**Kick-off: greeter and guide robot for restaurants**

Restaurant chains want a robot that waits at the door, welcomes guests and leads them to their table, because door staff are hard to keep. It is a standing female figure in a floor-length gown with clasped hands. It carries nothing, and its arms and head need not move. We plan 500 a year.

**Looks.** 1,350 to 1,650 mm tall, with no seam, port or screw on the front of the gown. It speaks, and shows an animated face.

**Getting about**
- Follows the halls' 30 mm magnetic floor strip forward, and reads 13.56 MHz floor cards.
- At least 0.4 m/s; turns on the spot within a 650 mm circle.
- Takes 1:12 ramps and 10 mm door sills from a standstill. Holds on the ramp without power.
- Slows and stops for people, table edges and feet ahead.

**Running**
- Eight hours at a mean 45 W, from a 25.6 V supply; recharged within ten hours without dismantling.
- Staff key in the table number and reach an emergency stop from behind.
- With a dead battery, one person wheels it away with 50 N or less.

**Knocks**
- 500 N upward at a driven wheel; 300 N backward at any other wheel.
- A 250 N kick at the hem, 250 N down on the stop button, and 250 N down on the head.
- 100 N from a service hand on the electrics.
- Stays up under a steady 40 N at 1,150 mm height, from front, back or side.

**Limits.** At most 42 kg. Dry rooms, IP20. Fuses are reached without major dismantling; batteries and boards come out with the robot on its wheels.

**Making.** Our shop machines, cuts, bends, welds and assembles. Regular suppliers cover most kinds of plastic moulding, castings, extrusions, springs, coatings, circuit boards and catalogue drives.

## Design

**What the gown leaves for a machine**

1. **Size and load cases.** I set the figure at 1,500 mm tall, with a hem 546 mm wide and 504 mm deep. Everything that rolls must fit under that hem. The mass budget is 33 kg, but my first sum of the pieces is nearer 38 kg. So I use 33 kg for tipping and 38 kg for climbing.

2. **A hollow figure over a separate chassis.** Thermoformed halves would put a joint along the figure, and injection tools of this size make little sense for 500 a year. Rotational moulding gives a closed body in one piece. I choose PA6, 4 mm thick in the body and 5 mm in the head, painted white. The head is separate, so each moulding stays simple. Its 98.6 mm spigot enters a 99 mm neck bore and is held by three M4 screws from behind.

**Standing still on an uneven floor**

3. **Four rigid castors and two sprung drives.** Rigid drive wheels between castors lose grip over a hollow. Sprung castors would let the figure sway: 5 mm of sink at 157 mm from the middle moves the head 1,500 × 5 / 157 = 48 mm. So the 75 mm castors are rigid, 244 mm apart across and 314 mm lengthwise. Each 150 mm drive wheel hangs on a trailing arm of 5 mm steel.

4. **A low pivot.** The arm pivots 82 mm ahead of the axle and 36 mm above the floor. Forward pull therefore adds 36/82 = 0.44 of itself to the tyre's load, and braking takes the same share away. At axle height the share would be 75/82 = 0.91. The arm swings 6° each way, so the wheel rises 8.4 mm and drops 8.8 mm. A spring of 0.72 N/mm, squeezed 30 mm, gives 22 N. With the drive's own weight that puts about 87 N on each wheel.

5. **Rollers at the ends of the hem.** Four 40 mm rollers stand 209 mm ahead and behind, 4 mm off the floor. With the castors trailing, they catch a forward lean after 4/70 rad, or 3.3°, and a backward one after 4/34 rad, or about 7°. They also back up the hem, which moves about 3.5 mm before it meets them. They touch the foot of a 1:12 ramp (70/12 = 5.8 mm of rise) and roll up it.

**Torque at each wheel**

6. **Motor and gearhead.** I buy 60 W, 3,000 rpm brushless motors with 50:1 gearheads.

| Case, per wheel | Needed | Available |
|---|---|---|
| Standing on the ramp | 38 × 9.81 × 0.083 × 0.075 / 2 = 1.2 N m | brake: 0.1 × 50 = 5 N m |
| Speeding up on the ramp | 1.8 N m (estimate) | 0.191 × 50 × 0.81 = 7.7 N m rated |
| 10 mm sill, front castors | about 3.6 N m | 7 N m, limited by the controller |
| 10 mm sill, drive wheels | about 6 N m | 7 N m, limited by the controller |

For the sill, the front castors carry about 104 N. A 37.5 mm wheel radius needs 0.93 of its load to climb 10 mm, so 96 N. Two wheels at 3.6 N m give that. The grip needed is 48/(87 + 21) = 0.44. The normal limit of 3 N m gives only 80 N, so a floor card must announce the sill. The front rollers meet it first, but need less: 85 N × 1.02 = 87 N. The drive wheels are the harder case. They meet the edge 37 mm ahead of their axle, where each carries 87 × 82 / (82 − 37) = 159 N and needs 159 × 0.037 = 5.9 N m, with a grip of 0.58. A limit of 4 N m would leave them standing there, so the controller allows 7 on an announced sill, still under the rated 7.7. The robot then pushes harder at whatever blocks it: up to 2 × 7 / 0.075 = 187 N, if the tyres grip. In a doorway that may be a guest, so this stays open: the force allowed there, and how the drives cut out at it, must be worked out before release.

7. **Release with a flat battery.** The brakes close without power. A knob at the back pulls one Bowden cable 20 mm and opens both brakes' hand levers by 8°. It stays out, and its switch keeps the drives dead meanwhile.

**Dressing and undressing it**

8. **Pins, slots and one rod.** Screws up through the hem would mean laying the robot down. Instead, four steel tabs land on tapered pins. Their slots point at the middle and allow 2 mm of moulding scatter each way. The floor opening clears the tyres by 6 mm. An 8 mm steel rod, pushed in through a 13 mm hole in the back, locks a further tab at each end of the hem to a steel angle on the chassis.

9. **One plate carries all.** The chassis plate is 4 mm steel S235, 140 mm above the floor. It has tongues for the roller posts and notches for the wheels. Castors stand on 45 mm lengths of square tube.

**Seeing through the gown**

10. **Sensors.** Optical or ultrasonic sensors would need ports in the front. Five 24 GHz radars look through the plastic: ahead, up at table edges, to both front sides and behind. Two infrared sensors look under the hem for feet. Each sits 37 mm off centre with a 100° fan, so together they cover the full width from (273 − 37)/tan 50° − 27 = 171 mm ahead of the hem.

**Supply, controls and leads**

11. **Batteries.** Two 12.8 V, 22 Ah LiFePO4 batteries stand over the axle: 563 Wh / 45 W = 12.5 h. The charger gives 3 A, and 22/3 = 7.3 h.

12. **Stop.** The button stands upright on a box at the upper back. It is struck downward 122 mm behind the axle. The rear castors' contacts are never closer than 157 − 18 = 139 mm, so the blow cannot tip the robot. Its two contacts break the feed and return of both motor relays and both brakes.

13. **Routing.** Power runs along the left of the deck and signals along the right. Drive leads leave near the arm's pivot and take its stroke in a slack bow. One loom climbs inside the back, with a loop in the chest so that the head can be lifted with its plug in. Two keyed plugs part figure and chassis. They sit with the main fuse on a shelf inside the lower back opening. An upright aluminium panel faces the same opening and carries drivers, relays and controller.

14. **Covers inside.** A 12.5 mm test ball can get into the figure, so the bare parts are covered where they sit. A sheet of FR4 stands 8 mm over the controller board, and its windows for the plugs are at most 10 mm wide. The board's own fuse lies under it, and is of the kind that resets itself. The terminal strip has closed sides. Its screws lie 6 mm deep in wells 10 mm wide, and the ball sinks into those by only 6.25 − √(6.25² − 5²) = 2.5 mm. Insulating sleeves cover all tags and soldered joints.

**How the pieces are made**

- Body and head: rotomoulded shut, then routed and drilled in jigs. This needs draft, rounded edges and tolerance for scatter.
- Plate, arms, tabs, tray, panel, brackets and back covers: laser-cut and bent where needed, so one thickness each and bend radii equal to the sheet. Steel for the load path, aluminium 5052 for light carriers.
- Lock rod, spring rods and strap posts: turned from bar.
- Roller posts, panel posts, castor stools: sawn stock. Pivot blocks are sawn, then milled and reamed.
- Head service cover: spun aluminium, for which a supplier has yet to be found, as neither our shop nor the regular ones are named for spinning. Face window: laser-cut acrylic. Drive springs: coiled spring steel. Controller board: four-layer FR4. Its cover: plain FR4, routed.
- Bought: gearmotors, wheels, castors, rollers, bushes, batteries, drivers, sensors, display, switches and connectors.

**Order of assembly**

1. Fit tray, posts and spring rods to the plate.
2. Build each drive on its arm and screw it up against its spring; add wheels, castors, rollers and floor sensors.
3. Add radars, lock angles, panel and plug shelf. Lower the batteries in and strap them.
4. Bolt the tabs to the body, lower it over the pins, push in the rod and connect the two plugs.
5. Close the head, connect it and screw it to the neck. Fit the back covers and the release knob.

Service reverses steps 4 and 5 as far as needed: knob, lower cover, plugs, rod, then the body lifts off with the head on.

**Check against the brief**

| Target | Verdict |
|---|---|
| Height; plain front | Met: 1,500 mm; covers and screws are behind |
| Speech and face | Met: speaker behind, 6-inch display in the head |
| Strip and cards | Track sensor and reader fitted; tracking to be tested |
| 0.4 m/s | Met: 60 rpm × 0.471 m = 0.47 m/s |
| 650 mm circle | Met: about 565 mm over the hem |
| 1:12 ramp, holding | Met on torque; grip to be tested |
| 10 mm sill | Met on torque: from a standstill at the edge the drive wheels need about 6 N m each, and the controller allows 7 on an announced sill; the grip of 0.58 is to be tested |
| People, tables, feet | Missed for feet near the hem's corners: two more infrared sensors must look out from nearer those corners. Their places are to be worked out, and they take two more sockets on the controller board and windows in its cover. The rest is to be tested |
| Eight hours; ten-hour charge | Met: 12.5 h; about 7.3 h plus the tail of the charge, through a socket in the lower back cover |
| Keypad and stop behind | Met: both on the upper back cover, the keypad at 1,075 mm and the top of the button at 1,148 mm |
| 50 N to wheel away | To be tested; estimate 25 N |
| 500 N at a drive wheel | To be tested; shaft at its keyway 500 × 16.5 / 132 = 63 MPa, gearhead bearings to be confirmed |
| 300 N at other wheels | To be tested; roller post round its screw holes 300 × 116 / 2,800 = 12 MPa, but the plate round it is the doubt, and its bending has to be calculated before release |
| 250 N at hem and head | To be tested on a moulded body |
| 250 N on the stop | No tipping; the cover's strength to be tested |
| 100 N on electrics | To be tested; panel posts 14 MPa, shelf posts 22 MPa |
| 40 N at 1,150 mm | Met by estimate; worst is backward, about the rear rollers: 324 N × 0.171 m / 1.15 m = 48 N, where 171 = 209 − 4 − 278 × sin 7° for a centre of mass 278 mm high and 4 mm behind the axle |
| 42 kg | Not shown yet: 38 kg is a first sum and leaves only 4 kg, and a wider gown takes some of that. Every piece, screw and lead has to be added up |
| IP20, dry rooms | Met by the covers of the electrics, not by the figure as an enclosure: a 12.5 mm test ball passes the 13 mm vent in its back, and also the 20 mm gap under the hem, which sills and ramps need. Inside, it passes no window of the board's cover, and stops 3.5 mm short of the terminal strip's screws |
| Fuses; batteries and boards | Main and charging fuses met, at the lower opening; the small ones on the panel lie about 350 mm inside it, and reaching them is to be tested; batteries and boards met, with the body lifted off upright |

A harder steady push overturns it, since the hem limits the base, and diagonal pushes are still to be tried. Among guests and children I can't accept that: the hem and its rollers must reach further out, within the 650 mm circle. How far has to be worked out against tipping and the foot of the ramp, and it costs a wider gown.

Weak spots still open: it leans visibly before the rollers catch it, and rollers further out must cut that lean too. The body must rise about 560 mm to clear the electrics, which is a job for two people; the buyer is still to be asked whether that suits.

The model that follows still has the narrow hem and only two foot sensors. I won't release it before both are put right.

design.py (build123d, millimetres) builds the pieces and their assembly, and ends with product, the parts list, where each made piece names the folder of its shop programs. Its other words: bodies: what moves as one, the first standing still; joins: how the copies of a body hold; joints: a tree, each at 0 in the pose drawn; holds_by: the pair that keeps a setting, or hand, or load; stops: copies that meet at the end of a range; couples: gears, screws, belts and cables; rolls: how it runs on the floor; springs: their two ends; cables: drawn only; order: each copy with the way it comes from, and how far; show: about six seconds of the product at work; along: threaded on before the wire is fixed; yearly: how many are made in a year; spec: the ratings, loads, sizes and flows of such a product; drives: what moves each axis; unit: two parts of one bought reducer or screw. Part 1 of 4:

FILE: design.py
"""Greeter and guide robot with clasped hands: a hollow figure on a hidden two-wheel chassis that follows a magnetic floor strip."""
import math
from bisect import bisect
from functools import cache
from itertools import accumulate, pairwise

from build123d import *
from build123d.importers import BRep_Builder


# ---- Figure. Its own origin is on the floor under the neck; the face looks toward -y.
SPINE_Y = 18  # the neck stands this far behind the wheel axle
WALL = 4
HEM_Z, HEM_RADIUS = 20, 14
# A quarter of the floor opening as (x, y, corner radius): a ledge for the lock tab, a bay for roller and castor, a ledge for the shell tab,
# and a bay for the wheel. The figure goes straight down over the chassis, 6 clear of the tyres
FLOOR_OPENING = [(25, 216, 6), (25, 236, 12), (80, 231.5, 150), (128, 219.5, 150), (172, 198, 120), (196, 177, 12), (185, 155, 6), (218, 102, 6), (251, 84, 15)]
NECK_D, NECK_TOP, NECK_BLEND = 106, 1266, 32
NECK_BORE, NECK_BORE_DEPTH, NECK_LEAD_IN = 99, 30, 2

# Trunk: height, half width, front, widest line, back, fullness (2 is an ellipse)
TRUNK = [
    (0, 273, -270, -18, 234, 2.45), (70, 273, -270, -18, 234, 2.45), (150, 269, -267, -18, 231, 2.45),
    (290, 252, -256, -18, 218, 2.45), (420, 231, -241, -18, 202, 2.4), (545, 203, -217, -18, 179, 2.35),
    (670, 167, -183, -17, 149, 2.3), (780, 134, -146, -15, 116, 2.3), (850, 110, -118, -13, 90, 2.4),
    (890, 101, -107, -12, 81, 2.5), (925, 103, -112, -12, 80, 2.5), (965, 114, -137, -12, 82, 2.4),
    (1005, 124, -158, -11, 86, 2.35), (1045, 132, -167, -10, 89, 2.3), (1085, 136, -155, -8, 89, 2.3),
    (1120, 137, -130, -6, 85, 2.4), (1155, 137, -101, -3, 76, 2.5), (1200, 137, -56, 0, 54, 2.6),
    (1230, 137, -24, 0, 36, 2.6),
]
SHOULDER_TOP, SHOULDER_DROP, SHOULDER_ROUND = 1198, 7, 40
PUFF_X, PUFF_Z, PUFF_SIZE, PUFF_FULL = 135, 1100, (81, 65, 89), 2.5  # centre, half sizes and fullness of a puffed sleeve
PUFF_HEM_Z, PUFF_HEM_ROUND, PUFF_BLEND, PUFF_TUCK = 1058, 14, 22, 0.8
# Limbs: chains of (x, y, z, radius); the arms are the left ones
UPPER_ARM, UPPER_ARM_DEPTH = [(163, 0, 1075, 40), (168, 0, 950, 41), (167, -3, 868, 37)], 1.15
FOREARM = [(165, -8, 852, 35), (56, -158, 752, 38)]
CUFF_AT, CUFF_WAY, CUFF_ROUND = (65, -150, 761), (-0.66, -0.38, -0.65), 17
ARMPIT_WEB = [(128, 2, 1060, 34), (126, 2, 960, 33), (120, 0, 862, 32), (50, -120, 760, 34)]
ARM_BLEND, HAND_BLEND, FINGER_BLEND, HAND_DRAFT = 28, 18, 6, 0.28
# Hands and fingers, in relief on the skirt: (x, z, radius) at root and tip, and y at root, middle and tip
LEFT_HAND = (78, 769, 25), (26, 700, 28), (-146, -175, -185)
RIGHT_HAND = (-70, 770, 27), (-18, 717, 42), (-153, -188, -193)
FINGERS = [
    ((-30, 766, 15), (17, 756, 14), (-180, -202, -207)),
    ((-24, 754, 14), (35, 703, 11), (-201, -222, -204)),
    ((-32, 737, 14), (26, 684, 11), (-206, -226, -206)),
    ((-41, 724, 14), (12, 672, 11), (-203, -223, -203)),
    ((-52, 715, 13), (-8, 665, 11), (-188, -209, -197)),
]
BELT_Z, BELT_WIDTH, BELT_PROUD, BELT_EDGE = 890, 37, 4.5, 6
# Half of the heart's rim as (x, z), from its notch to its tip
HEART = [(0, 1100), (25, 1110), (52, 1114), (78, 1107), (99, 1089), (109, 1055), (106, 1022), (94, 993), (60, 957), (30, 941), (0, 930)]
HEART_RIM, HEART_RIM_PROUD, HEART_DOME, HEART_DOME_RUN = 14, 3.4, 6, 45
BOSS_Z, BOSS_D, BOSS_Y, BOSS_LEAN, BOSS_EDGE = 820, 84, -135, 19, 10  # the round flat under the belt
# Sunk seats of the two back covers: centre height, depth behind the neck, lean, opening
LOWER_SEAT = dict(z=360, y=198, lean=7, opening=(136, 184))
UPPER_SEAT = dict(z=1075, y=75, lean=0, opening=(120, 100))
SEAT_LIP, SEAT_RAMP, OPENING_RADIUS = 20, 20, 8
BACK_PORT, LOCK_Z, VENT_Z = 13, 162, 545  # two small holes in the back of the skirt: one takes the lock rod, and one is a vent
CORNER_FILL = 0.6
SKIN_TOLERANCE, HEAD_TOLERANCE = 0.1, 0.02  # to which the free-form faces are modelled
SECTION_POINTS, PATCHES = 280, 5  # round the figure
# Heights between which the figure is lofted through sections, and the step between those
SECTION_STEPS = [(39, 6), (57, 14), (207, 6), (267, 9), (447, 6), (507, 12), (621, 5), (641, 2.5), (801, 3), (921, 3.5), (1040, 3), (1124, 4),
                 (1168, 2), (1184, 1), (1191, 0.6), (1200, 1), (1206, 2), (1216, 4), (1232, 7), (NECK_TOP, 0)]
LOFT_JOINTS = 560, 810, 1150  # one loft ends and the next begins
COVER_SCREW_OUT, INSERT_HOLE = 8, 5
NECK_SCREW_ANGLES, NECK_SCREW_DROP = (30, 90, 150), 12  # three screws in the back of the neck
TAB_ANGLES, LOCK_ANGLES, TAB_FOOT_R, LOCK_FOOT_Y, TAB_FOOT_PITCH = (32, 148, 212, 328), (90, 270), 252, 227, 22
CLEAR = {3: 3.4, 4: 4.5, 5: 5.5, 6: 6.6, 8: 9}  # ISO 273 clearance holes

# ---- Head. Its own origin is the middle of the ball.
HEAD_R, HEAD_HALF_HEIGHT = 117.5, 123
HEAD_WALL, SPIGOT_STOCK = 5, 0.9  # the spigot is moulded oversize and routed to fit the neck, which leaves a wall for its inserts
HEAD_Z = NECK_TOP + HEAD_HALF_HEIGHT * math.sqrt(1 - ((NECK_BORE / 2 + NECK_LEAD_IN) / HEAD_R) ** 2)  # the ball rests in the neck's rim
EAR_Z, EAR_TIP, EAR_RING_R, EAR_RING_X, EAR_POD_R, EAR_POD_X, EAR_DRAFT = 4, 141, 58, 110, 48, 113, 25
FACE_Z, FACE_Y, FACE_DRAFT = 1, -78, 5
WINDOW = 146, 86, 2
FACE_OPENING, FACE_CORNER = (141, 81), 4
HEAD_EDGE, EAR_EDGE, HEAD_CREASE = 6, 8, 2
SPIGOT_D, SPIGOT_LENGTH, SPIGOT_WINDOW, SPIGOT_WINDOW_Y = NECK_BORE - 0.4, 26, (44, 48), -3
NECK_SOCKET_AT, NECK_BARREL, NECK_NUT, NECK_PLUG = (0, 33), (12, 16), (15, 3), (15, 32)  # the display's GX12 connector in the end of the spigot
SPIGOT_ROUTED = SPIGOT_LENGTH - 0.8
SPIGOT_END = NECK_TOP - SPIGOT_LENGTH - HEAD_Z
HEAD_SEAT_R, HEAD_COVER_T, HEAD_COVER_ANGLE, HEAD_SCREW_ANGLE, HEAD_OPENING = 116, 1.5, 32, 27, 86  # the service cover behind
SMALL_INSERT_HOLE, NECK_SOCKET_HOLE = 4, 12.2
MAST_SCREWS = [(-12, -36), (12, -36)]
DISPLAY, DISPLAY_SCREWS = (140, 80, 14), [(x, z) for x in (-10, 10) for z in (-18, 18)]
MAST_WIDTH, MAST_Y, MAST_KNEE_Z, MAST_TOP, MAST_TOE_Y = 36, -21, -60, 28, -43

# ---- Back covers, seen from behind with x to the right
COVER_T, COVER_LAP, COVER_CORNER = 3, 14, 12
SPEAKER_AT, SPEAKER_FRAME, SPEAKER_PITCH, GRILLE_HOLE, GRILLE_PITCH = (0, 38), 78, 62, 4, 7.5
MAIN_SWITCH_AT, FUSE_AT, SOCKET_AT = (-42, -60), (2, -60), (42, -60)
STOP_AT, RESET_AT, KEYPAD_AT = (32, 20), (32, -30), (-26, 0)
# The stop button stands upright on its box: a hand strikes it downward, inside the castors, and cannot tip the figure
STOP_BOX, STOP_PITCH, STOP_GLAND = (52, 56, 52), 36, (16, 12)
KEYPAD_OPENING, KEYPAD_PITCH = (46, 58), (38, 72)
BIG_BARREL, SMALL_BARREL, BARREL_KEY = 22, 16, (3.2, 1.8)  # panel holes to IEC 60947-5-1; a key holds the two that are turned by hand

# ---- Chassis. The origin is on the floor between the wheels; the skirt hides all of it
THIN, BRACKET_T, PLATE_T, ARM_T = 2, 3, 4, 5
PLATE_D, PLATE_Z, PLATE_RIM, PLATE_CORNER = 456, 140, 33, 10
PLATE_END, PLATE_TONGUE = 205, (30, 70, 110, 224)  # a tongue carries each roller post: its inner side, outer corner, root and reach
DECK_Z = PLATE_Z + PLATE_T
SIDES = 1, -1  # the robot's left and right
SIDE_NAMES = "left", "right"
WHEEL_D, WHEEL_WIDTH, TRACK, RIM_D, HUB_LENGTH = 150, 40, 450, 126, 25
AXLE_Z = WHEEL_D / 2
WHEEL_INSIDE = (TRACK - WHEEL_WIDTH) / 2
WHEEL_NOTCH = 128
# Gearhead of the 80 mm frame: four M6 on a circle of 94, pilot 34, shaft 12 with a 4 x 4 key to DIN 6885
GEAR_FACE, GEAR_FRAME, GEAR_LENGTH, GEAR_OFFSET, GEAR_CIRCLE, GEAR_PILOT, GEAR_RATIO = WHEEL_INSIDE - 11, 80, 46, 13, 94, (34, 3), 50
SHAFT_D, KEY, KEY_LENGTH = 12, 4, 18
MOTOR_LENGTH, MOTOR_FLANGE, MOTOR_SHAFT, MOTOR_FLAT = 70, 9, (8, 18.8), 3
BRAKE, BRAKE_DISC, BRAKE_DISC_AT = (62, 28), (46, 5), 6
# Each brake has a hand lever on its tail. One Bowden cable draws the two levers together: its sheath bears on the left one, its core pulls the right.
LEVER, LEVER_PIVOT, LEVER_EYE, LEVER_OFF, LEVER_PIN = (12, 4), -22, 50, 6, 4
LEVER_RATIO = math.degrees(0.5 / (LEVER_EYE - LEVER_PIVOT))  # each takes half of the pull
RELEASE_X, RELEASE_Z, RELEASE_PULL, RELEASE_STEM, RELEASE_KNOB, KNOB_HOLE, RELEASE_LUG = 52, 348, 20, (6, 30), (22, 52), 28, 30
GEAR_HOLES = [(GEAR_CIRCLE / 2 * math.cos(a), GEAR_OFFSET + GEAR_CIRCLE / 2 * math.sin(a)) for a in map(math.radians, (45, 135, 225, 315))]
# The chassis stands on four rigid castors, and each drive hangs on a trailing arm. The wheel rises 8.4 and drops 8.8; crest and foot
# of a 1:12 ramp take 6.5. The pivot lies low, so a tyre's pull changes its load by only 0.44 of that pull.
PIVOT_Y, PIVOT_Z, BUMP, DROOP = -82, 36, 6, 6
# The axle is a shoulder screw to ISO 7379, 12 x 50 with M10: head, shoulder and thread. It is fast in the fork's ear and floats in its cheek.
PIVOT_D, PIVOT_PLAY, CHEEK_HOLE, EAR_HOLE = 12, 0.04, 12.05, 10.2
PIVOT_SCREW = (18, 9), (PIVOT_D - PIVOT_PLAY, 50), (10, 16)
BLOCK, BLOCK_BELOW, BLOCK_SCREW_X, BLOCK_DOWEL_Y = (35, 30), 15, 10, 9
DOWEL, DOWEL_DEPTH, DOWEL_PRESS, DOWEL_PLAY = (4, 12), 9, 0.03, 0.1
BUSH_D, BUSH_LENGTH, BUSH_FLANGE, BUSH_PRESS = 18, 17, (24, 3), 0.04  # flanged bush to ISO 2795, s7 in H7
FORK_PLAY = 1  # the bent fork holds its width to 0.5 each way
PIVOT_LENGTH = BLOCK[0] + 2 * BUSH_FLANGE[1] + FORK_PLAY
PIVOT_X = GEAR_FACE - PIVOT_LENGTH / 2
ARM_NOSE_Y, ARM_NOSE_HEIGHT, ARM_HEIGHT, ARM_EAR, SEAT_SPAN, SEAT_Z, SEAT_REACH = PIVOT_Y - 23, 32, 86, 38, (62, 102), 65, 42
# 22 N from each spring and the drive's own weight put 87 N on a wheel (67 at the foot of the ramp), and leave half the weight on the castors
SPRING_AT, SPRING_D, SPRING_WIRE, SPRING_COILS, SPRING_FREE = (GEAR_FACE - 23, 82), 30, 2, 10, 105
SPRING_FITTED = PLATE_Z - SEAT_Z
ROD_D, ROD_PIN_D, ROD_SLOT, BUFFER_T = 20, 10, (21, 12.5), 5


def stop_gap(face_z, angle):
    """How far the face of the spring's seat at that height has moved, at the rim of a rubber stop, once the arm has swung up by the angle."""
    swing = math.radians(angle)
    return round(abs((SPRING_AT[1] + ROD_D / 2 - PIVOT_Y) * math.tan(swing) + (face_z - PIVOT_Z) * (1 / math.cos(swing) - 1)), 1)


BUMP_GAP, DROOP_GAP = stop_gap(SEAT_Z, BUMP), stop_gap(SEAT_Z - ARM_T, -DROOP)
ROD_SHOULDER = SPRING_FITTED - BUMP_GAP - BUFFER_T
ROD_LENGTH = SPRING_FITTED + ARM_T + DROOP_GAP + BUFFER_T
# The castors stand as far out in the corners as the hem lets them swivel, each on a length of square tube
CASTOR_SPREAD, CASTOR_HEIGHT, CASTOR_PLATE, CASTOR_PITCH, CASTOR_WHEEL, CASTOR_TRAIL = (244, 314), 95, (60, 2.5), 46, (75, 20), 18
STOOL_WALL = 2.5
ROLLER, ROLLER_Y, ROLLER_LIFT, ROLLER_COLLAR, ROLLER_STUD = (40, 15), 209, 4, 2, (8, 12)
ROLLER_Z = ROLLER_LIFT + ROLLER[0] / 2
ROLLER_POST, ROLLER_POST_AT, ROLLER_POST_Z, ROLLER_POST_PITCH = (12, 40), (48, 200), 15, 24
# A sensor on each front post looks ahead under the hem for feet. Its window stands ahead of the post and inside the roller's outline,
# so that its fan passes post, roller and lock tab.
TOE_SENSOR, TOE_SENSOR_Y, TOE_SCREW_LEVELS = (10, 20, 40), 215, (38, 50)
# The hem sits on the feet of four tabs, with the face that the mould makes. Each tab lands on the plate over a tapered pin, in a slot that
# points at the middle: the moulding may grow or shrink by its scatter, and stays centred.
TAB_WIDTH, TAB_RISER_R, TAB_TOE_R, TAB_TOP_R, TAB_PIN_R, HEM_STUD = 40, 233.5, 263, 201, 212, (5, 16)
TAB_PIN, TAB_PIN_TIP, TAB_PIN_STUD, TAB_SLOT, SHELL_SCATTER = (10, 8), (2, 16), (6, 13), 10.6, 2
# A rod runs from the hole in the back through a lock tab and an angle at each end of the plate, and holds the shell down
LOCK_Y, LOCK_TOP, LOCK_TOE_Y, ANGLE_Y, ANGLE_FOOT, ANGLE_SCREW_Y = 209, LOCK_Z + 14, 236, 203, 32, 182
LOCK_ROD_D, LOCK_ROD_END, LOCK_THREAD, LOCK_RELIEF, LOCK_TIP, LOCK_KEY, KEY_PLAY = 8, 247, (6, 14), (4.6, 2), 1.5, (4, 5), 0.06
ANGLE_HOLE, GUIDE_HOLE = 8.5, 10
HANGER_WIDTH, HANGER_FLANGE, HANGER_Z, HANGER_AT = 70, 25, 50, (-112, 95)
HANGER_SCREW_X, HANGER_SCREW_Y, SENSOR_Y = 22, -18, 14
TRACK_SENSOR, TRACK_SOCKET_X, CARD_READER = (160, 24, 20), -42, (80, 44, 20)
# Two batteries of the 181 x 77 x 167 size stand over the axle, with room for fingers between and beside them
BATTERY, BATTERY_Y, BATTERY_GAP, TERMINAL_POCKET = (77, 181, 167), 28, 25, (22, 14)
TRAY_FLOOR, TRAY_WALL, TRAY_EAR, TRAY_LUG = (2 * BATTERY[0] + BATTERY_GAP, BATTERY[1]), 28, 40, (28, 78)
STRAP_X, STRAP_WIDTH, PAD_T, PAD_SQUEEZED, SPACER_T = 120, 30, 15, 10, 10
POST_D, STRAP_POST = 16, BATTERY[2] + PAD_SQUEEZED
BUSHING_D, BUSHING_BORE, BUSHING_BARB = 26, 22, 0.5
DECK_BUSHINGS = [(40, -98), (-40, -98), (-116, 104), (116, 104), (0, -154)]
# P-clips grip the leads: bore of the large and the small one, width and wall. A tie on a bonded base does so in the shell.
LARGE_CLIP, SMALL_CLIP, CLIP_WIDTH, CLIP_WALL, CLIP_REACH, CLIP_STANDOFF, TIE_BASE = 10.5, 7, 10, 1.2, 6, (7.1, 25), (36, 14, 3)
# Three radars stand on the deck and look through the skirt, ahead to the left, ahead to the right and behind: x, y and bearing from the front
DECK_RADARS = [(62, -168, 35), (-62, -168, -35), (-46, 178, 180)]
RADAR_LIFT, RADAR_FOOT, RADAR_SCREW_Y, FOOT_PITCH = 42, 28, 18, 22
# The shelf behind the batteries, level with the lower back opening, carries the battery's fuse and the two plugs that part shell and chassis
SHELF, SHELF_Y, SHELF_POST_X = (188, 40), 155, 82
BATTERY_FUSE_X, LOOM_X, POWER_X, DIODE_X, DIODE = -52, -20, 18, 54, (28, 28, 9)

# ---- The upright panel of the electrics, which faces the lower back opening; seen from there with x to the right
PANEL, PANEL_TOP, PANEL_Y, PANEL_Z = (270, 254), 108, -148, 405
TONGUE_LEAN, TONGUE_KNEE, TONGUE_LENGTH = 30, PANEL_TOP + 5, 34  # a tongue on its top aims a radar up at the edges of tables
PANEL_POST, PANEL_POST_HEIGHT, PANEL_SCREW_LEVELS = 20, 300, (-80, 25)
PANEL_POST_X = (PANEL[0] - PANEL_POST) / 2
PANEL_BUSHINGS, CLIP_ROW = [(-40, -15), (40, -15)], -136
DRIVER, DRIVER_AT, DRIVER_PITCH = (86, 54, 28), [(-47, -60), (47, -60)], (76, 36)
RADAR, RADAR_AT, RADAR_PITCH = (44, 28, 12), (0, -15), 28
RELAY_AT, RELAY_LUG, STRIP_AT, STRIP_WAY, STRIP_PITCH = [(-98, 58), (-98, 90)], 22, (-105, -45), 12, 88
FUSE_BLOCK, FUSE_BLOCK_AT, FUSE_TAGS = (30, 26, 6), (-98, 24), (26, 18)
BOARD, BOARD_AT, BOARD_INSET, BOARD_LIFT = (150, 100, 1.6), (0, 52), 5, 8
BOARD_HOLES = [(sx * (BOARD[0] / 2 - BOARD_INSET), sy * (BOARD[1] / 2 - (BOARD_INSET if sx else 18))) for sx in (-1, 0, 1) for sy in (-1, 1)]
# The keyed, latching sockets on the controller board: middle, from the middle of the board
SOCKETS = {"left driver": (-53, -42), "left radar": (-36, -42), "left toe sensor": (-20, -42), "left brake": (-6, -42), "right brake": (6, -42),
           "right toe sensor": (20, -42), "right radar": (36, -42), "right driver": (53, -42), "visitor radar": (20, -32), "table radar": (36, -32),
           "track sensor": (67, -24), "card reader": (67, 0), "rear radar": (67, 22),
           "supply": (-66, 22), "relays": (-50, 42), "stop": (-10, 42), "loom": (26, 42), "cover": (54, 42)}
# A sheet on spacers keeps a ball of 12.5 off the board. Its windows, as (x, y, width, height), pass the plugs
BOARD_SPACER = 6, 3.2, 8
BOARD_WINDOWS = [(-36.5, -42, 43, 8), (0, -42, 21, 8), (36.5, -42, 43, 8), (28, -32, 26, 8), (67, -1, 8, 56),
                 (-66, 22, 8, 12), (-50, 42, 20, 10), (-10, 42, 14, 10), (26, 42, 14, 10), (54, 42, 12, 10)]

# ---- Standard parts
CAP_HEADS = {3: (5.5, 2.5), 4: (7, 3), 5: (8.5, 4), 6: (10, 5)}  # ISO 4762: head, key
BUTTON_HEADS = {3: (5.7, 1.65, 2), 4: (7.6, 2.2, 2.5), 5: (9.5, 2.75, 3), 6: (10.5, 3.3, 4)}  # ISO 7380: head, height, key
CLINCH = {4: (5.4, 7.9, 2), 6: (8.7, 11, 4)}  # shank, body, height
CLINCH_SHANK = 0.9
LOCK_NUTS = {3: (5.5, 2.4, 4), 5: (8, 4.7, 6.2), 6: (10, 5.2, 7)}
STANDOFF_D = 4.2
PITCH = {3: 0.5, 4: 0.7, 5: 0.8, 6: 1, 8: 1.25, 10: 1.5}
TAP_DEPTH, DRILL_DEPTH, CHAMFER = 14, 19, 0.5
ON_BASE = Align.CENTER, Align.CENTER, Align.MIN
UNDER = Align.CENTER, Align.CENTER, Align.MAX


# ---- The figure's skin: trunk, sleeves, arms and hands run into each other with blends, and are lofted through level sections.
def blend(a, b, reach):
    """Two bodies joined with a fillet; each is given by its distance from a point, negative inside."""
    share = max(reach - abs(a - b), 0) / reach
    return min(a, b) - share ** 3 * reach / 6


def trim(a, b, reach):
    """What two bodies share, with the edge rounded."""
    return -blend(-a, -b, reach)


def ramp(t):
    t = min(max(t + 0.5, 0), 1)
    return t * t * (3 - 2 * t)


def faired(rows, t):
    """The row at t on a fair curve through rows that begin with their own t."""
    k = min(max(bisect([r[0] for r in rows], t) - 1, 0), len(rows) - 2)
    before, a, b, after = rows[max(k - 1, 0)], rows[k], rows[k + 1], rows[min(k + 2, len(rows) - 1)]
    step = b[0] - a[0]
    s = (t - a[0]) / step
    return [(1 + 2 * s) * (1 - s) ** 2 * a[i] + s * s * (3 - 2 * s) * b[i] + step * s * (1 - s)
            * ((1 - s) * (b[i] - before[i]) / (b[0] - before[0]) - s * (after[i] - a[i]) / (after[0] - a[0])) for i in range(1, len(a))]


@cache
def trunk_row(z):
    near = [faired(TRUNK, min(z + d, TRUNK[-1][0])) for d in (-16, -8, 0, 8, 16)]
    return [(a + 2 * b + 3 * c + 2 * d + e) / 9 for a, b, c, d, e in zip(*near)]


def trunk(x, y, z):
    half, front, widest, back, full = trunk_row(z)
    deep = widest - front if y < widest else back - widest
    u, v = abs(x) / half, abs(y - widest) / deep
    size = (u ** full + v ** full) ** (1 / full) + 1e-9
    return (size - 1) / (math.hypot((u / size) ** (full - 1) / half, (v / size) ** (full - 1) / deep) + 1e-9)


def puff(x, y, z):
    offsets = max(x - PUFF_X, 0), abs(y), max(z - PUFF_Z, (PUFF_Z - z) * PUFF_TUCK)
    size = sum((d / half) ** PUFF_FULL for d, half in zip(offsets, PUFF_SIZE)) ** (1 / PUFF_FULL)
    return trim((size - 1) * PUFF_SIZE[0], PUFF_HEM_Z - z, PUFF_HEM_ROUND)


def limb(chain, x, y, z):
    gaps = []
    for (x0, y0, z0, r0), (x1, y1, z1, r1) in pairwise(chain):
        dx, dy, dz = x1 - x0, y1 - y0, z1 - z0
        t = min(max(((x - x0) * dx + (y - y0) * dy + (z - z0) * dz) / (dx * dx + dy * dy + dz * dz), 0), 1)
        gaps.append(math.hypot(x - x0 - t * dx, y - y0 - t * dy, z - z0 - t * dz) - r0 - t * (r1 - r0))
    return min(gaps)


def relief(stroke, x, y, z):
    """An arched finger or palm that widens back into the skirt with its draft."""
    (x0, z0, r0), (x1, z1, r1), (y0, y_middle, y1) = stroke
    t = ((x - x0) * (x1 - x0) + (z - z0) * (z1 - z0)) / ((x1 - x0) ** 2 + (z1 - z0) ** 2)
    along = min(max(t, 0), 1)
    behind = y - y0 * (1 - t) * (1 - 2 * t) - y_middle * 4 * t * (1 - t) - y1 * t * (2 * t - 1)
    across = math.hypot(x - x0 - along * (x1 - x0), z - z0 - along * (z1 - z0))
    return math.hypot(across, min(behind, 0)) - r0 - t * (r1 - r0) - HAND_DRAFT * behind


def arm(x, y, z):
    past_cuff = sum((p - at) * way for p, at, way in zip((x, y, z), CUFF_AT, CUFF_WAY))
    sleeve = trim(limb(FOREARM, x, y, z), past_cuff, CUFF_ROUND)
    return blend(blend(limb(UPPER_ARM, x, y / UPPER_ARM_DEPTH, z), sleeve, HAND_BLEND), limb(ARMPIT_WEB, x, y, z), ARM_BLEND)


def hands(x, y, z):
    right = relief(RIGHT_HAND, x, y, z)
    for finger in FINGERS:
        right = blend(right, relief(finger, x, y, z), FINGER_BLEND)
    return blend(right, relief(LEFT_HAND, x, y, z), 2 * FINGER_BLEND) + 40 * ramp((y + 75) / 70)


HEART_LINE = [faired([(k, *p) for k, p in enumerate(HEART)], k / 3) for k in range(3 * len(HEART) - 2)]


def heart(x, z):
    """How far the heart-shaped bust and its rim stand out from the chest."""
    gap, inside = math.inf, False
    for (x0, z0), (x1, z1) in pairwise(HEART_LINE):
        t = min(max(((x - x0) * (x1 - x0) + (z - z0) * (z1 - z0)) / ((x1 - x0) ** 2 + (z1 - z0) ** 2), 0), 1)
        gap = min(gap, math.hypot(x - x0 - t * (x1 - x0), z - z0 - t * (z1 - z0)))
        inside ^= (z0 > z) != (z1 > z) and x < x0 + (z - z0) * (x1 - x0) / (z1 - z0)
    return HEART_RIM_PROUD * ramp(0.5 - 2 * gap / HEART_RIM) + HEART_DOME * inside * ramp(gap / HEART_DOME_RUN - 0.5)


def sunk_seat(gap, seat, x, y, z):
    lean = math.radians(seat["lean"])
    out, up = (y - seat["y"]) * math.cos(lean) + (z - seat["z"]) * math.sin(lean), (z - seat["z"]) / math.cos(lean)
    dx, dz = (abs(d) - size / 2 for d, size in zip((x, up), seat["opening"]))
    beyond = math.hypot(max(dx, 0), max(dz, 0)) - SEAT_LIP
    return out + (gap - out) * ramp(beyond / SEAT_RAMP - 0.5)


def skin(x, y, z):
    """The distance of a point from the figure's skin."""
    side = abs(x)
    gap = trunk(x, y, z)
    if y < 0 and 900 < z < 1140:
        gap -= heart(math.hypot(x, 3), z) * ramp(-y / 30 - 2)
    gap -= BELT_PROUD * ramp((BELT_WIDTH / 2 - abs(z - BELT_Z)) / BELT_EDGE)
    if y < 0 and abs(z - BOSS_Z) < BOSS_D:
        flat = BOSS_Y + (z - BOSS_Z) * math.tan(math.radians(BOSS_LEAN)) - y
        gap += (blend(flat, gap, FINGER_BLEND) - gap) * ramp((BOSS_D / 2 - math.hypot(x, z - BOSS_Z)) / BOSS_EDGE + 0.4)
    if z > PUFF_Z:
        gap = trim(gap, z - SHOULDER_TOP + SHOULDER_DROP * (x / PUFF_X) ** 2, SHOULDER_ROUND)
    if 680 < z < 1160:
        gap = blend(gap, arm(side, y, z), ARM_BLEND)
    if z > 1010:
        gap = blend(gap, puff(side, y, z), PUFF_BLEND * (0.4 + 0.6 * ramp((z - PUFF_Z) / 80)))
    if z > PUFF_Z:
        gap = blend(gap, trim(math.hypot(x, y) - NECK_D / 2, SHOULDER_TOP - NECK_BLEND - z, NECK_BLEND), NECK_BLEND)
    if y < -40 and 620 < z < 850:
        gap = blend(gap, hands(x, y, z), HAND_BLEND * (1 - 0.45 * ramp((z - 735) / 40) * ramp((side - 35) / 40)))
    return sunk_seat(gap, UPPER_SEAT if z > BELT_Z else LOWER_SEAT, x, y, z) if y > 30 else gap


def settle(x, y, z, level):
    """The nearest point of the skin at that height, and the level way out from it."""
    for _ in range(12):
        gap = skin(x, y, z) - level
        gx, gy = (skin(x + 0.01, y, z) - level - gap) / 0.01, (skin(x, y + 0.01, z) - level - gap) / 0.01
        slope = math.hypot(gx, gy)
        move = min(max(gap / slope, -20), 20)
        x, y = x - move * gx / slope, y - move * gy / slope
        if abs(move) < 0.15:
            break
    return x, y, gx, gy


def section(z, level=0):
    """Points round the figure from the middle of its back, closest at the hands."""
    back = 300
    while skin(0, back, z) > level and back > 0:
        back -= 3
    path = [(0, *settle(0, back, z, level)[1:])]
    stride = 2.5 if z > 640 else 5
    while len(path) < 20 or not (path[-1][1] > 0 and -stride * 1.5 < path[-1][0] < 0):
        x, y, gx, gy = path[-1]
        assert len(path) < 1000, f"the section at {z} does not close near {x:.0f}, {y:.0f}"
        path.append(settle(x + stride * gy / math.hypot(gx, gy), y - stride * gx / math.hypot(gx, gy), z, level))
    path.append(path[0])
    detail = lambda x, y: 1 + ramp((z - 560) / 160) * ramp(-y / 80) * (0.6 + 1.4 * ramp((820 - z) / 120) * math.exp(-(x / 80) ** 2))
    run = [0, *accumulate(math.hypot(b[0] - a[0], (b[1] - a[1]) * (1 - 0.6 * ramp((-a[1] - 130) / 60) * ramp((z - 560) / 160))) * detail(*a[:2]) for a, b in pairwise(path))]
    k = next(k for k, (a, b) in enumerate(pairwise(path)) if a[0] > 0 >= b[0])
    front = run[k] + (run[k + 1] - run[k]) * path[k][0] / (path[k][0] - path[k + 1][0])
    half, points = SECTION_POINTS // 2, []
    for s in [front * k / half for k in range(half)] + [front + (run[-1] - front) * k / half for k in range(half)]:
        i = bisect(run, s) - 1
        t = (s - run[i]) / (run[i + 1] - run[i])
        points.append((*settle(*(a + t * (b - a) for a, b in zip(path[i][:2], path[i + 1][:2])), z, level)[:2], z))
    return points


def mean_point(before, point, after):
    return tuple((a + 2 * b + c) / 4 for a, b, c in zip(before, point, after))


def faired_along(rows):
    return [rows[0], *([mean_point(*three) for three in zip(*rows[k:k + 3])] for k in range(len(rows) - 2)), rows[-1]]


def faired_across(rows):
    return [[mean_point(*three) for three in zip(row[-1:] + row[:-1], row, row[1:] + row[:1])] for row in rows]


@cache
def sections():
    """The figure's sections from hem to neck, faired along and across."""
    hem = [[(x, y, HEM_Z + HEM_RADIUS * (1 - math.cos(a))) for x, y, _ in section(HEM_Z + HEM_RADIUS, HEM_RADIUS * (math.sin(a) - 1))]
           for a in map(math.radians, range(0, 91, 15))]
    rows = [section(z0 + (z1 - z0) * k / count) for (z0, step), (z1, _) in pairwise(SECTION_STEPS) for count in [round((z1 - z0) / step)] for k in range(count)]
    rows.append(section(NECK_TOP))
    for _ in range(2):
        rows, hem = faired_across(faired_along(rows)), faired_across(hem)
    return [[Vector(p) for p in row] for row in hem + rows]


def inward(rows, wall):
    """The sections of the room that the wall leaves; it is even, but for the melt that gathers in tight corners."""
    room = [[p + Vector(0, 0, wall) for p in rows[0]]]
    for below, row, above, fair in zip(rows, rows[1:], [*rows[2:], None], faired_across(faired_along(rows))[1:]):
        rise = [(p - a).normalized() + ((b - p).normalized() if above else Vector()) for a, p, b in zip(below, row, above or row)]
        outs = [(after - before).cross(up).normalized() for before, after, up in zip(row[1:] + row[:1], row[-1:] + row[:-1], rise)]
        bulges = [(p - Vector(q)).dot(out) * (p.Z > LOFT_JOINTS[0]) for p, q, out in zip(row, fair, outs)]
        room.append([p - out * (wall + min(max(bulge, -bulge / 3), CORNER_FILL)) for p, out, bulge in zip(row, outs, bulges)])
    room[-1] = [Vector(p.X, p.Y, NECK_TOP) for p in room[-1]]
    return room


def free_form(vertices, tolerance=SKIN_TOLERANCE):
    """Gives the faces that meet at these vertices the tolerance of a sculpted skin. Each vertex uses it up, so that an export keeps it; the faces do not move."""
    for vertex in vertices:
        BRep_Builder().UpdateVertex(vertex.wrapped, (vertex.center() + Vector(tolerance, 0, 0)).to_pnt(), 1.1 * tolerance)


def outline_through(row):
    """A closed section as splines that meet without a kink."""
    step, at = SECTION_POINTS // PATCHES, lambda k: row[k % SECTION_POINTS]
    way = lambda k: ((at(k + 1) - at(k - 1)) * 8 - at(k + 2) + at(k - 2)) / 12
    return Wire([Edge.make_spline([at(k + i) for i in range(step + 1)], [way(k), way(k + step)], parameters=list(range(step + 1)), scale=False)
                 for k in range(0, SECTION_POINTS, step)])


@cache
def figure(wall):
    """The lofted faces of the figure, and its outlines at floor and neck; with wall, those of the room inside it."""
    rows = inward(sections(), wall) if wall else sections()
    outlines = [outline_through(row) for row in rows]
    joints = [0, *(bisect([row[0].Z for row in sections()], z) for z in LOFT_JOINTS), len(rows) - 1]
    return [face for a, b in pairwise(joints) for face in Shell.make_loft(outlines[a:b + 1]).faces()], outlines[0], outlines[-1]


def seat_plane(seat):
    """The flat of a back cover's seat, with z pointing out of the figure and y up."""
    lean = math.radians(seat["lean"])
    return Plane((0, seat["y"], seat["z"]), x_dir=(-1, 0, 0), z_dir=(0, math.cos(lean), math.sin(lean)))


def cover_holes(seat):
    width, height = seat["opening"]
    return [(sx * (width / 2 + COVER_SCREW_OUT), sy * (height / 2 - OPENING_RADIUS)) for sx in (-1, 1) for sy in (-1, 1)]


def neck_screw_planes():
    return [Plane((0, 0, NECK_TOP - NECK_SCREW_DROP), z_dir=(math.cos(math.radians(a)), math.sin(math.radians(a)), 0)) for a in NECK_SCREW_ANGLES]


def tab_places():
    return [Rot(0, 0, angle) for angle in TAB_ANGLES]


def hem_holes():
    feet = [turn * Pos(TAB_FOOT_R, 0) for turn in tab_places()] + [Rot(0, 0, angle) * Pos(LOCK_FOOT_Y, 0) for angle in LOCK_ANGLES]
    return [(Pos(0, -SPINE_Y) * foot * Pos(0, side * TAB_FOOT_PITCH / 2)).position for foot in feet for side in (-1, 1)]


def back_ports():
    """Where the two small holes meet the back of the skirt."""
    return [(0, trunk_row(z)[3], z) for z in (LOCK_Z, VENT_Z)]


def floor_opening():
    """The opening that passes the chassis, about the middle of the hem."""
    corners = [(sx * x, sy * y, radius) for sx, sy in ((1, 1), (-1, 1), (-1, -1), (1, -1)) for x, y, radius in FLOOR_OPENING[::-sx * sy]]
    with BuildSketch(mode=Mode.PRIVATE) as opening:
        Polygon(*[corner[:2] for corner in corners], align=None)
        for x, y, radius in corners:
            fillet(opening.vertices().sort_by_distance((x, y, 0))[0], radius)
    return opening.face()


@cache
def make_body():
    (outside, floor, neck), (inside, inner_floor, inner_neck) = figure(0), figure(WALL)
    low, *cut_edge, high = Solid.extrude(Pos(0, -SPINE_Y, HEM_Z) * floor_opening(), (0, 0, WALL)).faces().sort_by(Axis.Z)
    faces = [*outside, *inside, Face(floor, [low.outer_wire()]), Face(inner_floor, [high.outer_wire()]), Face(neck, [inner_neck]), *cut_edge]
    with BuildPart() as body:
        add(Solid(Shell(faces)))
        with BuildSketch(Plane.XZ):  # the seat of the head's spigot
            Polygon((0, NECK_TOP - NECK_BORE_DEPTH), (NECK_BORE / 2, NECK_TOP - NECK_BORE_DEPTH), (NECK_BORE / 2, NECK_TOP - NECK_LEAD_IN),
                    (NECK_BORE / 2 + NECK_LEAD_IN + 1, NECK_TOP + 1), (0, NECK_TOP + 1), align=None)
        cuts = [revolve(axis=Axis.Z, mode=Mode.PRIVATE)]
        for seat in (LOWER_SEAT, UPPER_SEAT):
            with BuildSketch(Plane.XZ.offset(-seat["y"])):
                with Locations((0, seat["z"])):
                    RectangleRounded(*seat["opening"], OPENING_RADIUS)
            cuts.append(extrude(amount=SEAT_RAMP, both=True, mode=Mode.PRIVATE))
            with Locations(seat_plane(seat)), Locations(*cover_holes(seat)):
                cuts.append(Cylinder(INSERT_HOLE / 2, 3 * WALL, mode=Mode.PRIVATE))
        with Locations(*[plane.offset(NECK_D / 2) for plane in neck_screw_planes()]):
            cuts.append(Cylinder(CLEAR[4] / 2, 4 * WALL, mode=Mode.PRIVATE))
        with Locations(*[(p.X, p.Y, HEM_Z) for p in hem_holes()]):
            cuts.append(Cylinder(CLEAR[5] / 2, 3 * WALL, mode=Mode.PRIVATE))
        with Locations(*[facing(port, (0, 1, 0)) for port in back_ports()]):
            cuts.append(Cylinder(BACK_PORT / 2, 4 * WALL, mode=Mode.PRIVATE))
        add([solid for cut in cuts for solid in cut.solids()], mode=Mode.SUBTRACT, clean=False)
    free_form(v for v in body.vertices() if any(abs(v.Z - z) < 15 for z in LOFT_JOINTS))
    return body.part


def rim_edges(part, test):
    """The edges at which two faces of the part meet with a crease, among those that pass the test."""
    def creased(edge):
        normals = [face.normal_at(edge @ 0.4) for face in part.faces() if any(edge.is_same(e) for e in face.edges())]
        return len(normals) == 2 and normals[0].get_angle(normals[1]) > 5
    return [edge for edge in part.edges() if test(edge @ 0.4) and creased(edge)]


@cache
def head_form(wall=0):
    """The solid head as it is moulded; with wall, the room inside it."""
    spigot_r = SPIGOT_D / 2 + SPIGOT_STOCK - wall
    with BuildPart() as head:
        with BuildSketch(Plane.XZ):
            Ellipse(HEAD_R - wall, HEAD_HALF_HEIGHT - wall)
            split(bisect_by=Plane.YZ)
        revolve(axis=Axis.Z)
        with BuildSketch(Plane.XY.offset(EAR_Z)) as ear:
            root = EAR_RING_X - 30
            with BuildLine():
                Polyline((EAR_POD_X, EAR_POD_R), (EAR_RING_X, EAR_RING_R), (root, EAR_RING_R + 30 * math.tan(math.radians(EAR_DRAFT))))
                ThreePointArc((EAR_POD_X, EAR_POD_R), (EAR_TIP, 0), (EAR_POD_X, -EAR_POD_R))
                Polyline((EAR_POD_X, -EAR_POD_R), (EAR_RING_X, -EAR_RING_R), (root, -EAR_RING_R - 30 * math.tan(math.radians(EAR_DRAFT))),
                         (root, EAR_RING_R + 30 * math.tan(math.radians(EAR_DRAFT))))
            make_face()
            fillet(ear.vertices().filter_by(lambda v: abs(v.X - EAR_RING_X) < 0.01), EAR_EDGE)
            fillet(ear.vertices().filter_by(lambda v: abs(v.X - EAR_POD_X) < 0.01), HEAD_CREASE)
            if wall:
                offset(amount=-wall)
            split(bisect_by=Plane.XZ, keep=Keep.BOTTOM)
        pod = revolve(axis=Axis((0, 0, EAR_Z), (1, 0, 0)))
        mirror(pod, about=Plane.YZ)
        fillet(rim_edges(head.part, lambda p: abs(p.X) > root), HEAD_CREASE + wall)
        with BuildSketch(Plane.YZ) as visor:  # the flat of the face, sunk across the ball
            half, flare = WINDOW[1] / 2 + HEAD_CREASE, 60 * math.tan(math.radians(FACE_DRAFT))
            Polygon((FACE_Y, FACE_Z - half), (FACE_Y, FACE_Z + half), (FACE_Y - 60, FACE_Z + half + flare), (FACE_Y - 60, FACE_Z - half - flare), align=None)
            fillet(visor.vertices().group_by(Axis.X)[-1], HEAD_CREASE)
            if wall:
                offset(amount=wall)
        extrude(amount=EAR_TIP, both=True, mode=Mode.SUBTRACT)
        fillet(rim_edges(head.part, lambda p: p.Y < FACE_Y + HEAD_EDGE + HEAD_CREASE), HEAD_EDGE - wall)
        with BuildSketch() as seat:  # the sunk seat of the service cover
            rim, out = (Vector(0, HEAD_SEAT_R - wall + up).rotate(Axis.Z, -HEAD_COVER_ANGLE - a - wall / 8) for up, a in ((0, 1), (8, 10)))
            with BuildLine():
                RadiusArc((0, HEAD_SEAT_R - wall), rim, HEAD_SEAT_R - wall)
                Polyline(rim, out, (out.X, EAR_TIP), (0, EAR_TIP), (0, HEAD_SEAT_R - wall))
            make_face()
        revolve(axis=Axis.Y, mode=Mode.SUBTRACT)
        with Locations((0, 0, SPIGOT_END + wall)):
            Cylinder(spigot_r, HEAD_R / 2, align=ON_BASE)
        fillet(head.edges().sort_by(Axis.Z)[0], HEAD_EDGE - wall)
    return head.part


def head_screw_planes():
    """Where the service cover's screws meet its seat, z outward."""
    ways = [Vector(0, 1, 0).rotate(Axis.Z, HEAD_SCREW_ANGLE).rotate(Axis.Y, turn) for turn in (45, 135, 225, 315)]
    return [Plane(way * HEAD_SEAT_R, z_dir=way) for way in ways]


@cache
def make_head():
    with BuildPart() as head:
        add(head_form())
        add(head_form(HEAD_WALL), mode=Mode.SUBTRACT)
        with BuildSketch(Plane.XY.offset(SPIGOT_END)):
            Circle(NECK_D / 2)
            Circle(SPIGOT_D / 2, mode=Mode.SUBTRACT)
        extrude(amount=SPIGOT_ROUTED, mode=Mode.SUBTRACT)
        with BuildSketch(Plane.XZ.offset(-FACE_Y - WINDOW[2])), Locations((0, FACE_Z)):
            RectangleRounded(*WINDOW[:2], FACE_CORNER)
        extrude(amount=WINDOW[2] + 0.5, mode=Mode.SUBTRACT)
        with BuildSketch(Plane.XZ.offset(-FACE_Y)), Locations((0, FACE_Z)):
            RectangleRounded(*FACE_OPENING, FACE_CORNER)
        extrude(amount=-HEAD_WALL - 1, mode=Mode.SUBTRACT)
        with Locations(Plane.XZ.offset(-HEAD_SEAT_R)):
            Cylinder(HEAD_OPENING / 2, HEAD_R / 2, mode=Mode.SUBTRACT)
        with Locations(*head_screw_planes()):
            Cylinder(SMALL_INSERT_HOLE / 2, 3 * HEAD_WALL, mode=Mode.SUBTRACT)
        with BuildSketch(Plane.XY.offset(SPIGOT_END)), Locations((0, SPIGOT_WINDOW_Y)):
            RectangleRounded(*SPIGOT_WINDOW, OPENING_RADIUS)
        extrude(amount=HEAD_WALL + 1, mode=Mode.SUBTRACT)
        with Locations((0, 0, SPIGOT_END)):
            with Locations(NECK_SOCKET_AT):
                Cylinder(NECK_SOCKET_HOLE / 2, 3 * HEAD_WALL, mode=Mode.SUBTRACT)
            with Locations(*MAST_SCREWS):
                Cylinder(SMALL_INSERT_HOLE / 2, 3 * HEAD_WALL, mode=Mode.SUBTRACT)
        with Locations((0, 0, -HEAD_Z)), Locations(*[plane.offset(SPIGOT_D / 2) for plane in neck_screw_planes()]):
            Cylinder(INSERT_HOLE / 2, 3 * HEAD_WALL, mode=Mode.SUBTRACT)
    free_form([v for v in head.vertices() if v.Z > SPIGOT_END + 2 * SPIGOT_LENGTH], HEAD_TOLERANCE)
    return head.part


# ---- Shapes that several pieces use
def bent_section(points, t):
    """The section of sheet of thickness t along a middle line with sharp corners, bent to an inside radius of t."""
    line = [Vector(p) for p in points]
    ways = [(b - a).normalized() for a, b in pairwise(line)]
    lefts = [Vector(-w.Y, w.X) for w in ways]
    mitres = [lefts[0], *((a + b) / (1 + a.dot(b)) for a, b in pairwise(lefts)), lefts[-1]]
    left, right = ([p + m * (side * t / 2) for p, m in zip(line, mitres)] for side in (1, -1))
    with BuildSketch(mode=Mode.PRIVATE) as sheet:
        Polygon(*right, *left[::-1], align=None)
        for k, (a, b) in enumerate(pairwise(ways), 1):
            inner, outer = (left[k], right[k]) if a.cross(b).Z > 0 else (right[k], left[k])
            fillet(sheet.vertices().sort_by_distance(inner)[0], t)
            fillet(sheet.vertices().sort_by_distance(outer)[0], 2 * t)
    return sheet.sketch


def blind_hole(d, depth, tap=None, tap_depth=TAP_DEPTH):
    """A drilled hole that runs down from z = 0 and ends in the drill's point, with its thread at the major diameter."""
    with BuildPart(mode=Mode.PRIVATE) as hole:
        Cylinder(d / 2, depth, align=UNDER)
        with Locations((0, 0, -depth)):
            Cone(0, d / 2, d / 2 / math.tan(math.radians(59)), align=UNDER)
        if tap:
            Cylinder(tap / 2, tap_depth, align=UNDER)
    return hole.part


def tapped_hole(d):
    return blind_hole(d - PITCH[d], DRILL_DEPTH, d)


def facing(origin, way):
    return Location(Plane(origin, z_dir=way))


def grid(at, pitch):
    return [(at[0] + sx * pitch[0] / 2, at[1] + sy * pitch[1] / 2) for sx in (-1, 1) for sy in (-1, 1)]


def pair(at, pitch):
    return [(at[0] + side * pitch / 2, at[1]) for side in (-1, 1)]


def clip_at(bore, x, y, foot):
    """A P-clip on a flat, given by the middle of its ring: the leads run along y, and its foot points to that side in x."""
    return bore, Pos(x + foot * (CLIP_REACH + bore / 2), y) * Rot(0, 0, 90 + 90 * foot)


def clip_holes(clips):
    return [tuple(place.position)[:2] for _, place in clips.values()]


# ---- Hole patterns of the chassis plate and the panel
DECK_CLIPS = {f"{name} {end}": clip_at(bore, x, y, foot) for end, y in (("rear", 62), ("front", -30))
              for name, bore, x, foot in (("power", SMALL_CLIP, 150, 1), ("loom", LARGE_CLIP, -152, -1), ("sensors", SMALL_CLIP, -139, 1))}
HANGER_CLIPS = {f"{name} drive": clip_at(LARGE_CLIP, -38 * side, 110, side) for name, side in zip(SIDE_NAMES, SIDES)}

PANEL_CLIPS = {"power": clip_at(SMALL_CLIP, -118, CLIP_ROW, 1), "loom": clip_at(LARGE_CLIP, 114, CLIP_ROW, -1), "sensors": clip_at(SMALL_CLIP, 90, CLIP_ROW, -1),
               **{f"{name} motor": clip_at(LARGE_CLIP, x, CLIP_ROW, -side) for name, side, (x, _) in zip(SIDE_NAMES, SIDES, DRIVER_AT)}}
RAISED_CLIPS = {"brake plugs": clip_at(SMALL_CLIP, 0, -28, 1), "sensor plugs": clip_at(SMALL_CLIP, 98, -12, -1), "loom plugs": clip_at(LARGE_CLIP, 112, 62, 1)}
FRONT_CLIPS = {"radar plugs": clip_at(SMALL_CLIP, PANEL_BUSHINGS[1][0], 44, 1),
               **{f"{name} {level}": clip_at(SMALL_CLIP, -x * side, y, foot * side) for name, side in zip(SIDE_NAMES, SIDES)
                  for level, x, y, foot in (("sensors", 28, CLIP_ROW, 1), ("sensor plugs", 68, -24, -1))}}
CASTOR_AT = [(side * CASTOR_SPREAD[0] / 2, end * CASTOR_SPREAD[1] / 2) for end in (-1, 1) for side in SIDES]
CASTOR_HOLES = [p for at in CASTOR_AT for p in grid(at, (CASTOR_PITCH,) * 2)]
HANGER_HOLES = [p for y in HANGER_AT for p in pair((0, y + HANGER_SCREW_Y), 2 * HANGER_SCREW_X)]
SENSOR_HOLES = [p for y in HANGER_AT for p in pair((0, y + SENSOR_Y), 2 * HANGER_SCREW_X)]
BLOCK_HOLES = [p for side in SIDES for p in pair((side * PIVOT_X, PIVOT_Y), 2 * BLOCK_SCREW_X)]
DOWEL_HOLES = [(side * PIVOT_X, PIVOT_Y + y) for side in SIDES for y in (-BLOCK_DOWEL_Y, BLOCK_DOWEL_Y)]
ROD_HOLES = [(side * SPRING_AT[0], SPRING_AT[1]) for side in SIDES]
STRAP_HOLES = pair((0, BATTERY_Y), 2 * STRAP_X)
SHELF_HOLES = pair((0, SHELF_Y), 2 * SHELF_POST_X)
RADAR_STANDS = [Pos(x, y, DECK_Z) * Rot(0, 0, bearing) for x, y, bearing in DECK_RADARS]
BRACKET_HOLES = [tuple((stand * Pos(p)).position)[:2] for stand in RADAR_STANDS for p in pair((0, RADAR_SCREW_Y), FOOT_PITCH)]
ANGLE_HOLES = [p for end in (1, -1) for p in pair((0, end * ANGLE_SCREW_Y), FOOT_PITCH)]
CORNERS = [(side, end) for end in (-1, 1) for side in SIDES]
ROLLER_POST_HOLES = [(side * ROLLER_POST_AT[0], end * ROLLER_POST_AT[1] + way * ROLLER_POST_PITCH / 2) for side, end in CORNERS for way in (-1, 1)]
DECK_THREADS = HANGER_HOLES + BRACKET_HOLES + ANGLE_HOLES + clip_holes(DECK_CLIPS)
POST_HOLES = pair((0, PANEL_Y - PANEL_POST / 2), 2 * PANEL_POST_X)
TAB_HOLES = [(TAB_PIN_R * math.cos(a), TAB_PIN_R * math.sin(a)) for a in map(math.radians, TAB_ANGLES)]
DRIVER_HOLES = [p for at in DRIVER_AT for p in grid(at, DRIVER_PITCH)]
RELAY_HOLES = [(x - RELAY_LUG, y) for x, y in RELAY_AT]
STRIP_HOLES = [(STRIP_AT[0], STRIP_AT[1] + end * STRIP_PITCH / 2) for end in (-1, 1)]
UNIT_HOLES = DRIVER_HOLES + RELAY_HOLES + STRIP_HOLES + [FUSE_BLOCK_AT] + clip_holes(PANEL_CLIPS)
PANEL_HOLES = [p for level in PANEL_SCREW_LEVELS for p in pair((0, level), 2 * PANEL_POST_X)]
STANDOFFS = [(BOARD_AT[0] + x, BOARD_AT[1] + y) for x, y in BOARD_HOLES]
RADAR_HOLES = pair(RADAR_AT, RADAR_PITCH)


# ---- Pieces of the head and the back
def make_face_window():
    with BuildPart() as window:
        with BuildSketch():
            RectangleRounded(WINDOW[0] - 0.6, WINDOW[1] - 0.6, FACE_CORNER)
        extrude(amount=WINDOW[2])
    return window.part


def make_head_cover():
    with BuildPart() as cover:
        with BuildSketch(Plane.XZ), Locations((0, HEAD_SEAT_R)):
            Circle(HEAD_SEAT_R + HEAD_COVER_T)
            Circle(HEAD_SEAT_R, mode=Mode.SUBTRACT)
            reach = 2 * HEAD_SEAT_R
            Polygon((0, 0), (0, -reach), (reach * math.tan(math.radians(HEAD_COVER_ANGLE)), -reach), align=None, mode=Mode.INTERSECT)
        revolve(axis=Axis.Z)
        with Locations(*head_cover_holes()):
            Cylinder(CLEAR[3] / 2, 4 * HEAD_COVER_T, mode=Mode.SUBTRACT)
    return cover.part


HEAD_COVER_PLACE = Pos(0, HEAD_SEAT_R) * Rot(90, 0, 0)


def head_cover_holes():
    return [HEAD_COVER_PLACE.inverse() * Location(plane) for plane in head_screw_planes()]


DISPLAY_BACK = FACE_Y + HEAD_WALL + 1 + DISPLAY[2]  # the display stands 1 behind the wall, so the mast's bends need not find the opening


def make_display_mast():
    foot, top = SPIGOT_END - THIN / 2, DISPLAY_BACK + THIN / 2
    section = bent_section([(MAST_TOE_Y, foot), (MAST_Y, foot), (MAST_Y, MAST_KNEE_Z), (top, MAST_KNEE_Z), (top, MAST_TOP)], THIN)
    with BuildPart() as mast:
        extrude(Plane.YZ * section, amount=MAST_WIDTH / 2, both=True)
        with Locations(*[(x, y, foot) for x, y in MAST_SCREWS], *[facing((x, top, FACE_Z + z), (0, 1, 0)) for x, z in DISPLAY_SCREWS]):
            Cylinder(CLEAR[3] / 2, 2 * THIN, mode=Mode.SUBTRACT)
    return mast.part


def back_cover(seat, rounds, keyed_at=None, opening=None):
    with BuildPart() as cover:
        with BuildSketch():
            RectangleRounded(*(size + 2 * COVER_LAP for size in seat["opening"]), COVER_CORNER)
            for d, places in [(CLEAR[4], cover_holes(seat)), *rounds]:
                with Locations(*places):
                    Circle(d / 2, mode=Mode.SUBTRACT)
            if keyed_at:
                with Locations(keyed_at):
                    Circle((BIG_BARREL + 0.3) / 2, mode=Mode.SUBTRACT)
                    with Locations((0, (BIG_BARREL + 0.3) / 2)):
                        Rectangle(BARREL_KEY[0], 2 * BARREL_KEY[1], mode=Mode.SUBTRACT)
            if opening:
                with Locations(opening[0]):
                    RectangleRounded(*opening[1], 2, mode=Mode.SUBTRACT)
        extrude(amount=COVER_T)
    return cover.part


def make_power_cover():
    grille = [(SPEAKER_AT[0] + ring * GRILLE_PITCH * math.cos(a), SPEAKER_AT[1] + ring * GRILLE_PITCH * math.sin(a))
              for ring in range(5) for a in (math.tau * k / max(6 * ring, 1) for k in range(max(6 * ring, 1)))]
    return back_cover(LOWER_SEAT, [(GRILLE_HOLE, grille), (CLEAR[3], grid(SPEAKER_AT, (SPEAKER_PITCH,) * 2)), (SMALL_BARREL + 0.3, [FUSE_AT, SOCKET_AT]),
                                   (KNOB_HOLE, [(-RELEASE_X, RELEASE_Z - LOWER_SEAT["z"])])], keyed_at=MAIN_SWITCH_AT)


def make_control_cover():
    return back_cover(UPPER_SEAT, [(CLEAR[3], grid(KEYPAD_AT, KEYPAD_PITCH)), (SMALL_BARREL + 0.3, [RESET_AT]), (STOP_GLAND[0] + 0.5, [STOP_AT]),
                                   (CLEAR[4], grid(STOP_AT, (STOP_PITCH,) * 2))], opening=(KEYPAD_AT, KEYPAD_OPENING))


# ---- Pieces of the chassis
def make_shell_tab():
    foot, top = HEM_Z - BRACKET_T / 2, DECK_Z + BRACKET_T / 2
    section = bent_section([(TAB_TOE_R, foot), (TAB_RISER_R, foot), (TAB_RISER_R, top), (TAB_TOP_R, top)], BRACKET_T)
    with BuildPart() as tab:
        extrude(Plane.XZ * section, amount=TAB_WIDTH / 2, both=True)
        with Locations(*[(TAB_FOOT_R, side * TAB_FOOT_PITCH / 2, foot) for side in (-1, 1)]):
            Cylinder(HEM_STUD[0] / 2, 2 * BRACKET_T, mode=Mode.SUBTRACT)
        with BuildSketch(Plane.XY.offset(top)), Locations((TAB_PIN_R, 0)):
            SlotCenterToCenter(2 * SHELL_SCATTER, TAB_SLOT)
        extrude(amount=BRACKET_T, both=True, mode=Mode.SUBTRACT)
    return tab.part


def make_lock_tab():
    foot, riser = HEM_Z - BRACKET_T / 2, LOCK_Y + BRACKET_T / 2
    section = bent_section([(LOCK_TOE_Y, foot), (riser, foot), (riser, LOCK_TOP)], BRACKET_T)
    with BuildPart() as tab:
        extrude(Plane.YZ * section, amount=TAB_WIDTH / 2, both=True)
        with Locations(*[(x, y, foot) for x, y in pair((0, LOCK_FOOT_Y), TAB_FOOT_PITCH)]):
            Cylinder(HEM_STUD[0] / 2, 2 * BRACKET_T, mode=Mode.SUBTRACT)
        with Locations(facing((0, riser, LOCK_Z), (0, 1, 0))):
            Cylinder(CLINCH[6][0] / 2, 2 * BRACKET_T, mode=Mode.SUBTRACT)
    return tab.part


def make_lock_angle():
    foot, upright = DECK_Z + BRACKET_T / 2, ANGLE_Y - BRACKET_T / 2
    section = bent_section([(ANGLE_Y - ANGLE_FOOT, foot), (upright, foot), (upright, LOCK_TOP)], BRACKET_T)
    with BuildPart() as angle:
        extrude(Plane.YZ * section, amount=TAB_WIDTH / 2, both=True)
        with Locations(*[(x, y, foot) for x, y in pair((0, ANGLE_SCREW_Y), FOOT_PITCH)]):
            Cylinder(CLEAR[4] / 2, 2 * BRACKET_T, mode=Mode.SUBTRACT)
        with Locations(facing((0, upright, LOCK_Z), (0, 1, 0))):
            Cylinder(ANGLE_HOLE / 2, 2 * BRACKET_T, mode=Mode.SUBTRACT)
    return angle.part


LOCK_SHOULDER_Y = CLINCH_SHANK - LOCK_Y - BRACKET_T
LOCK_ROD_LENGTH = LOCK_ROD_END - LOCK_SHOULDER_Y
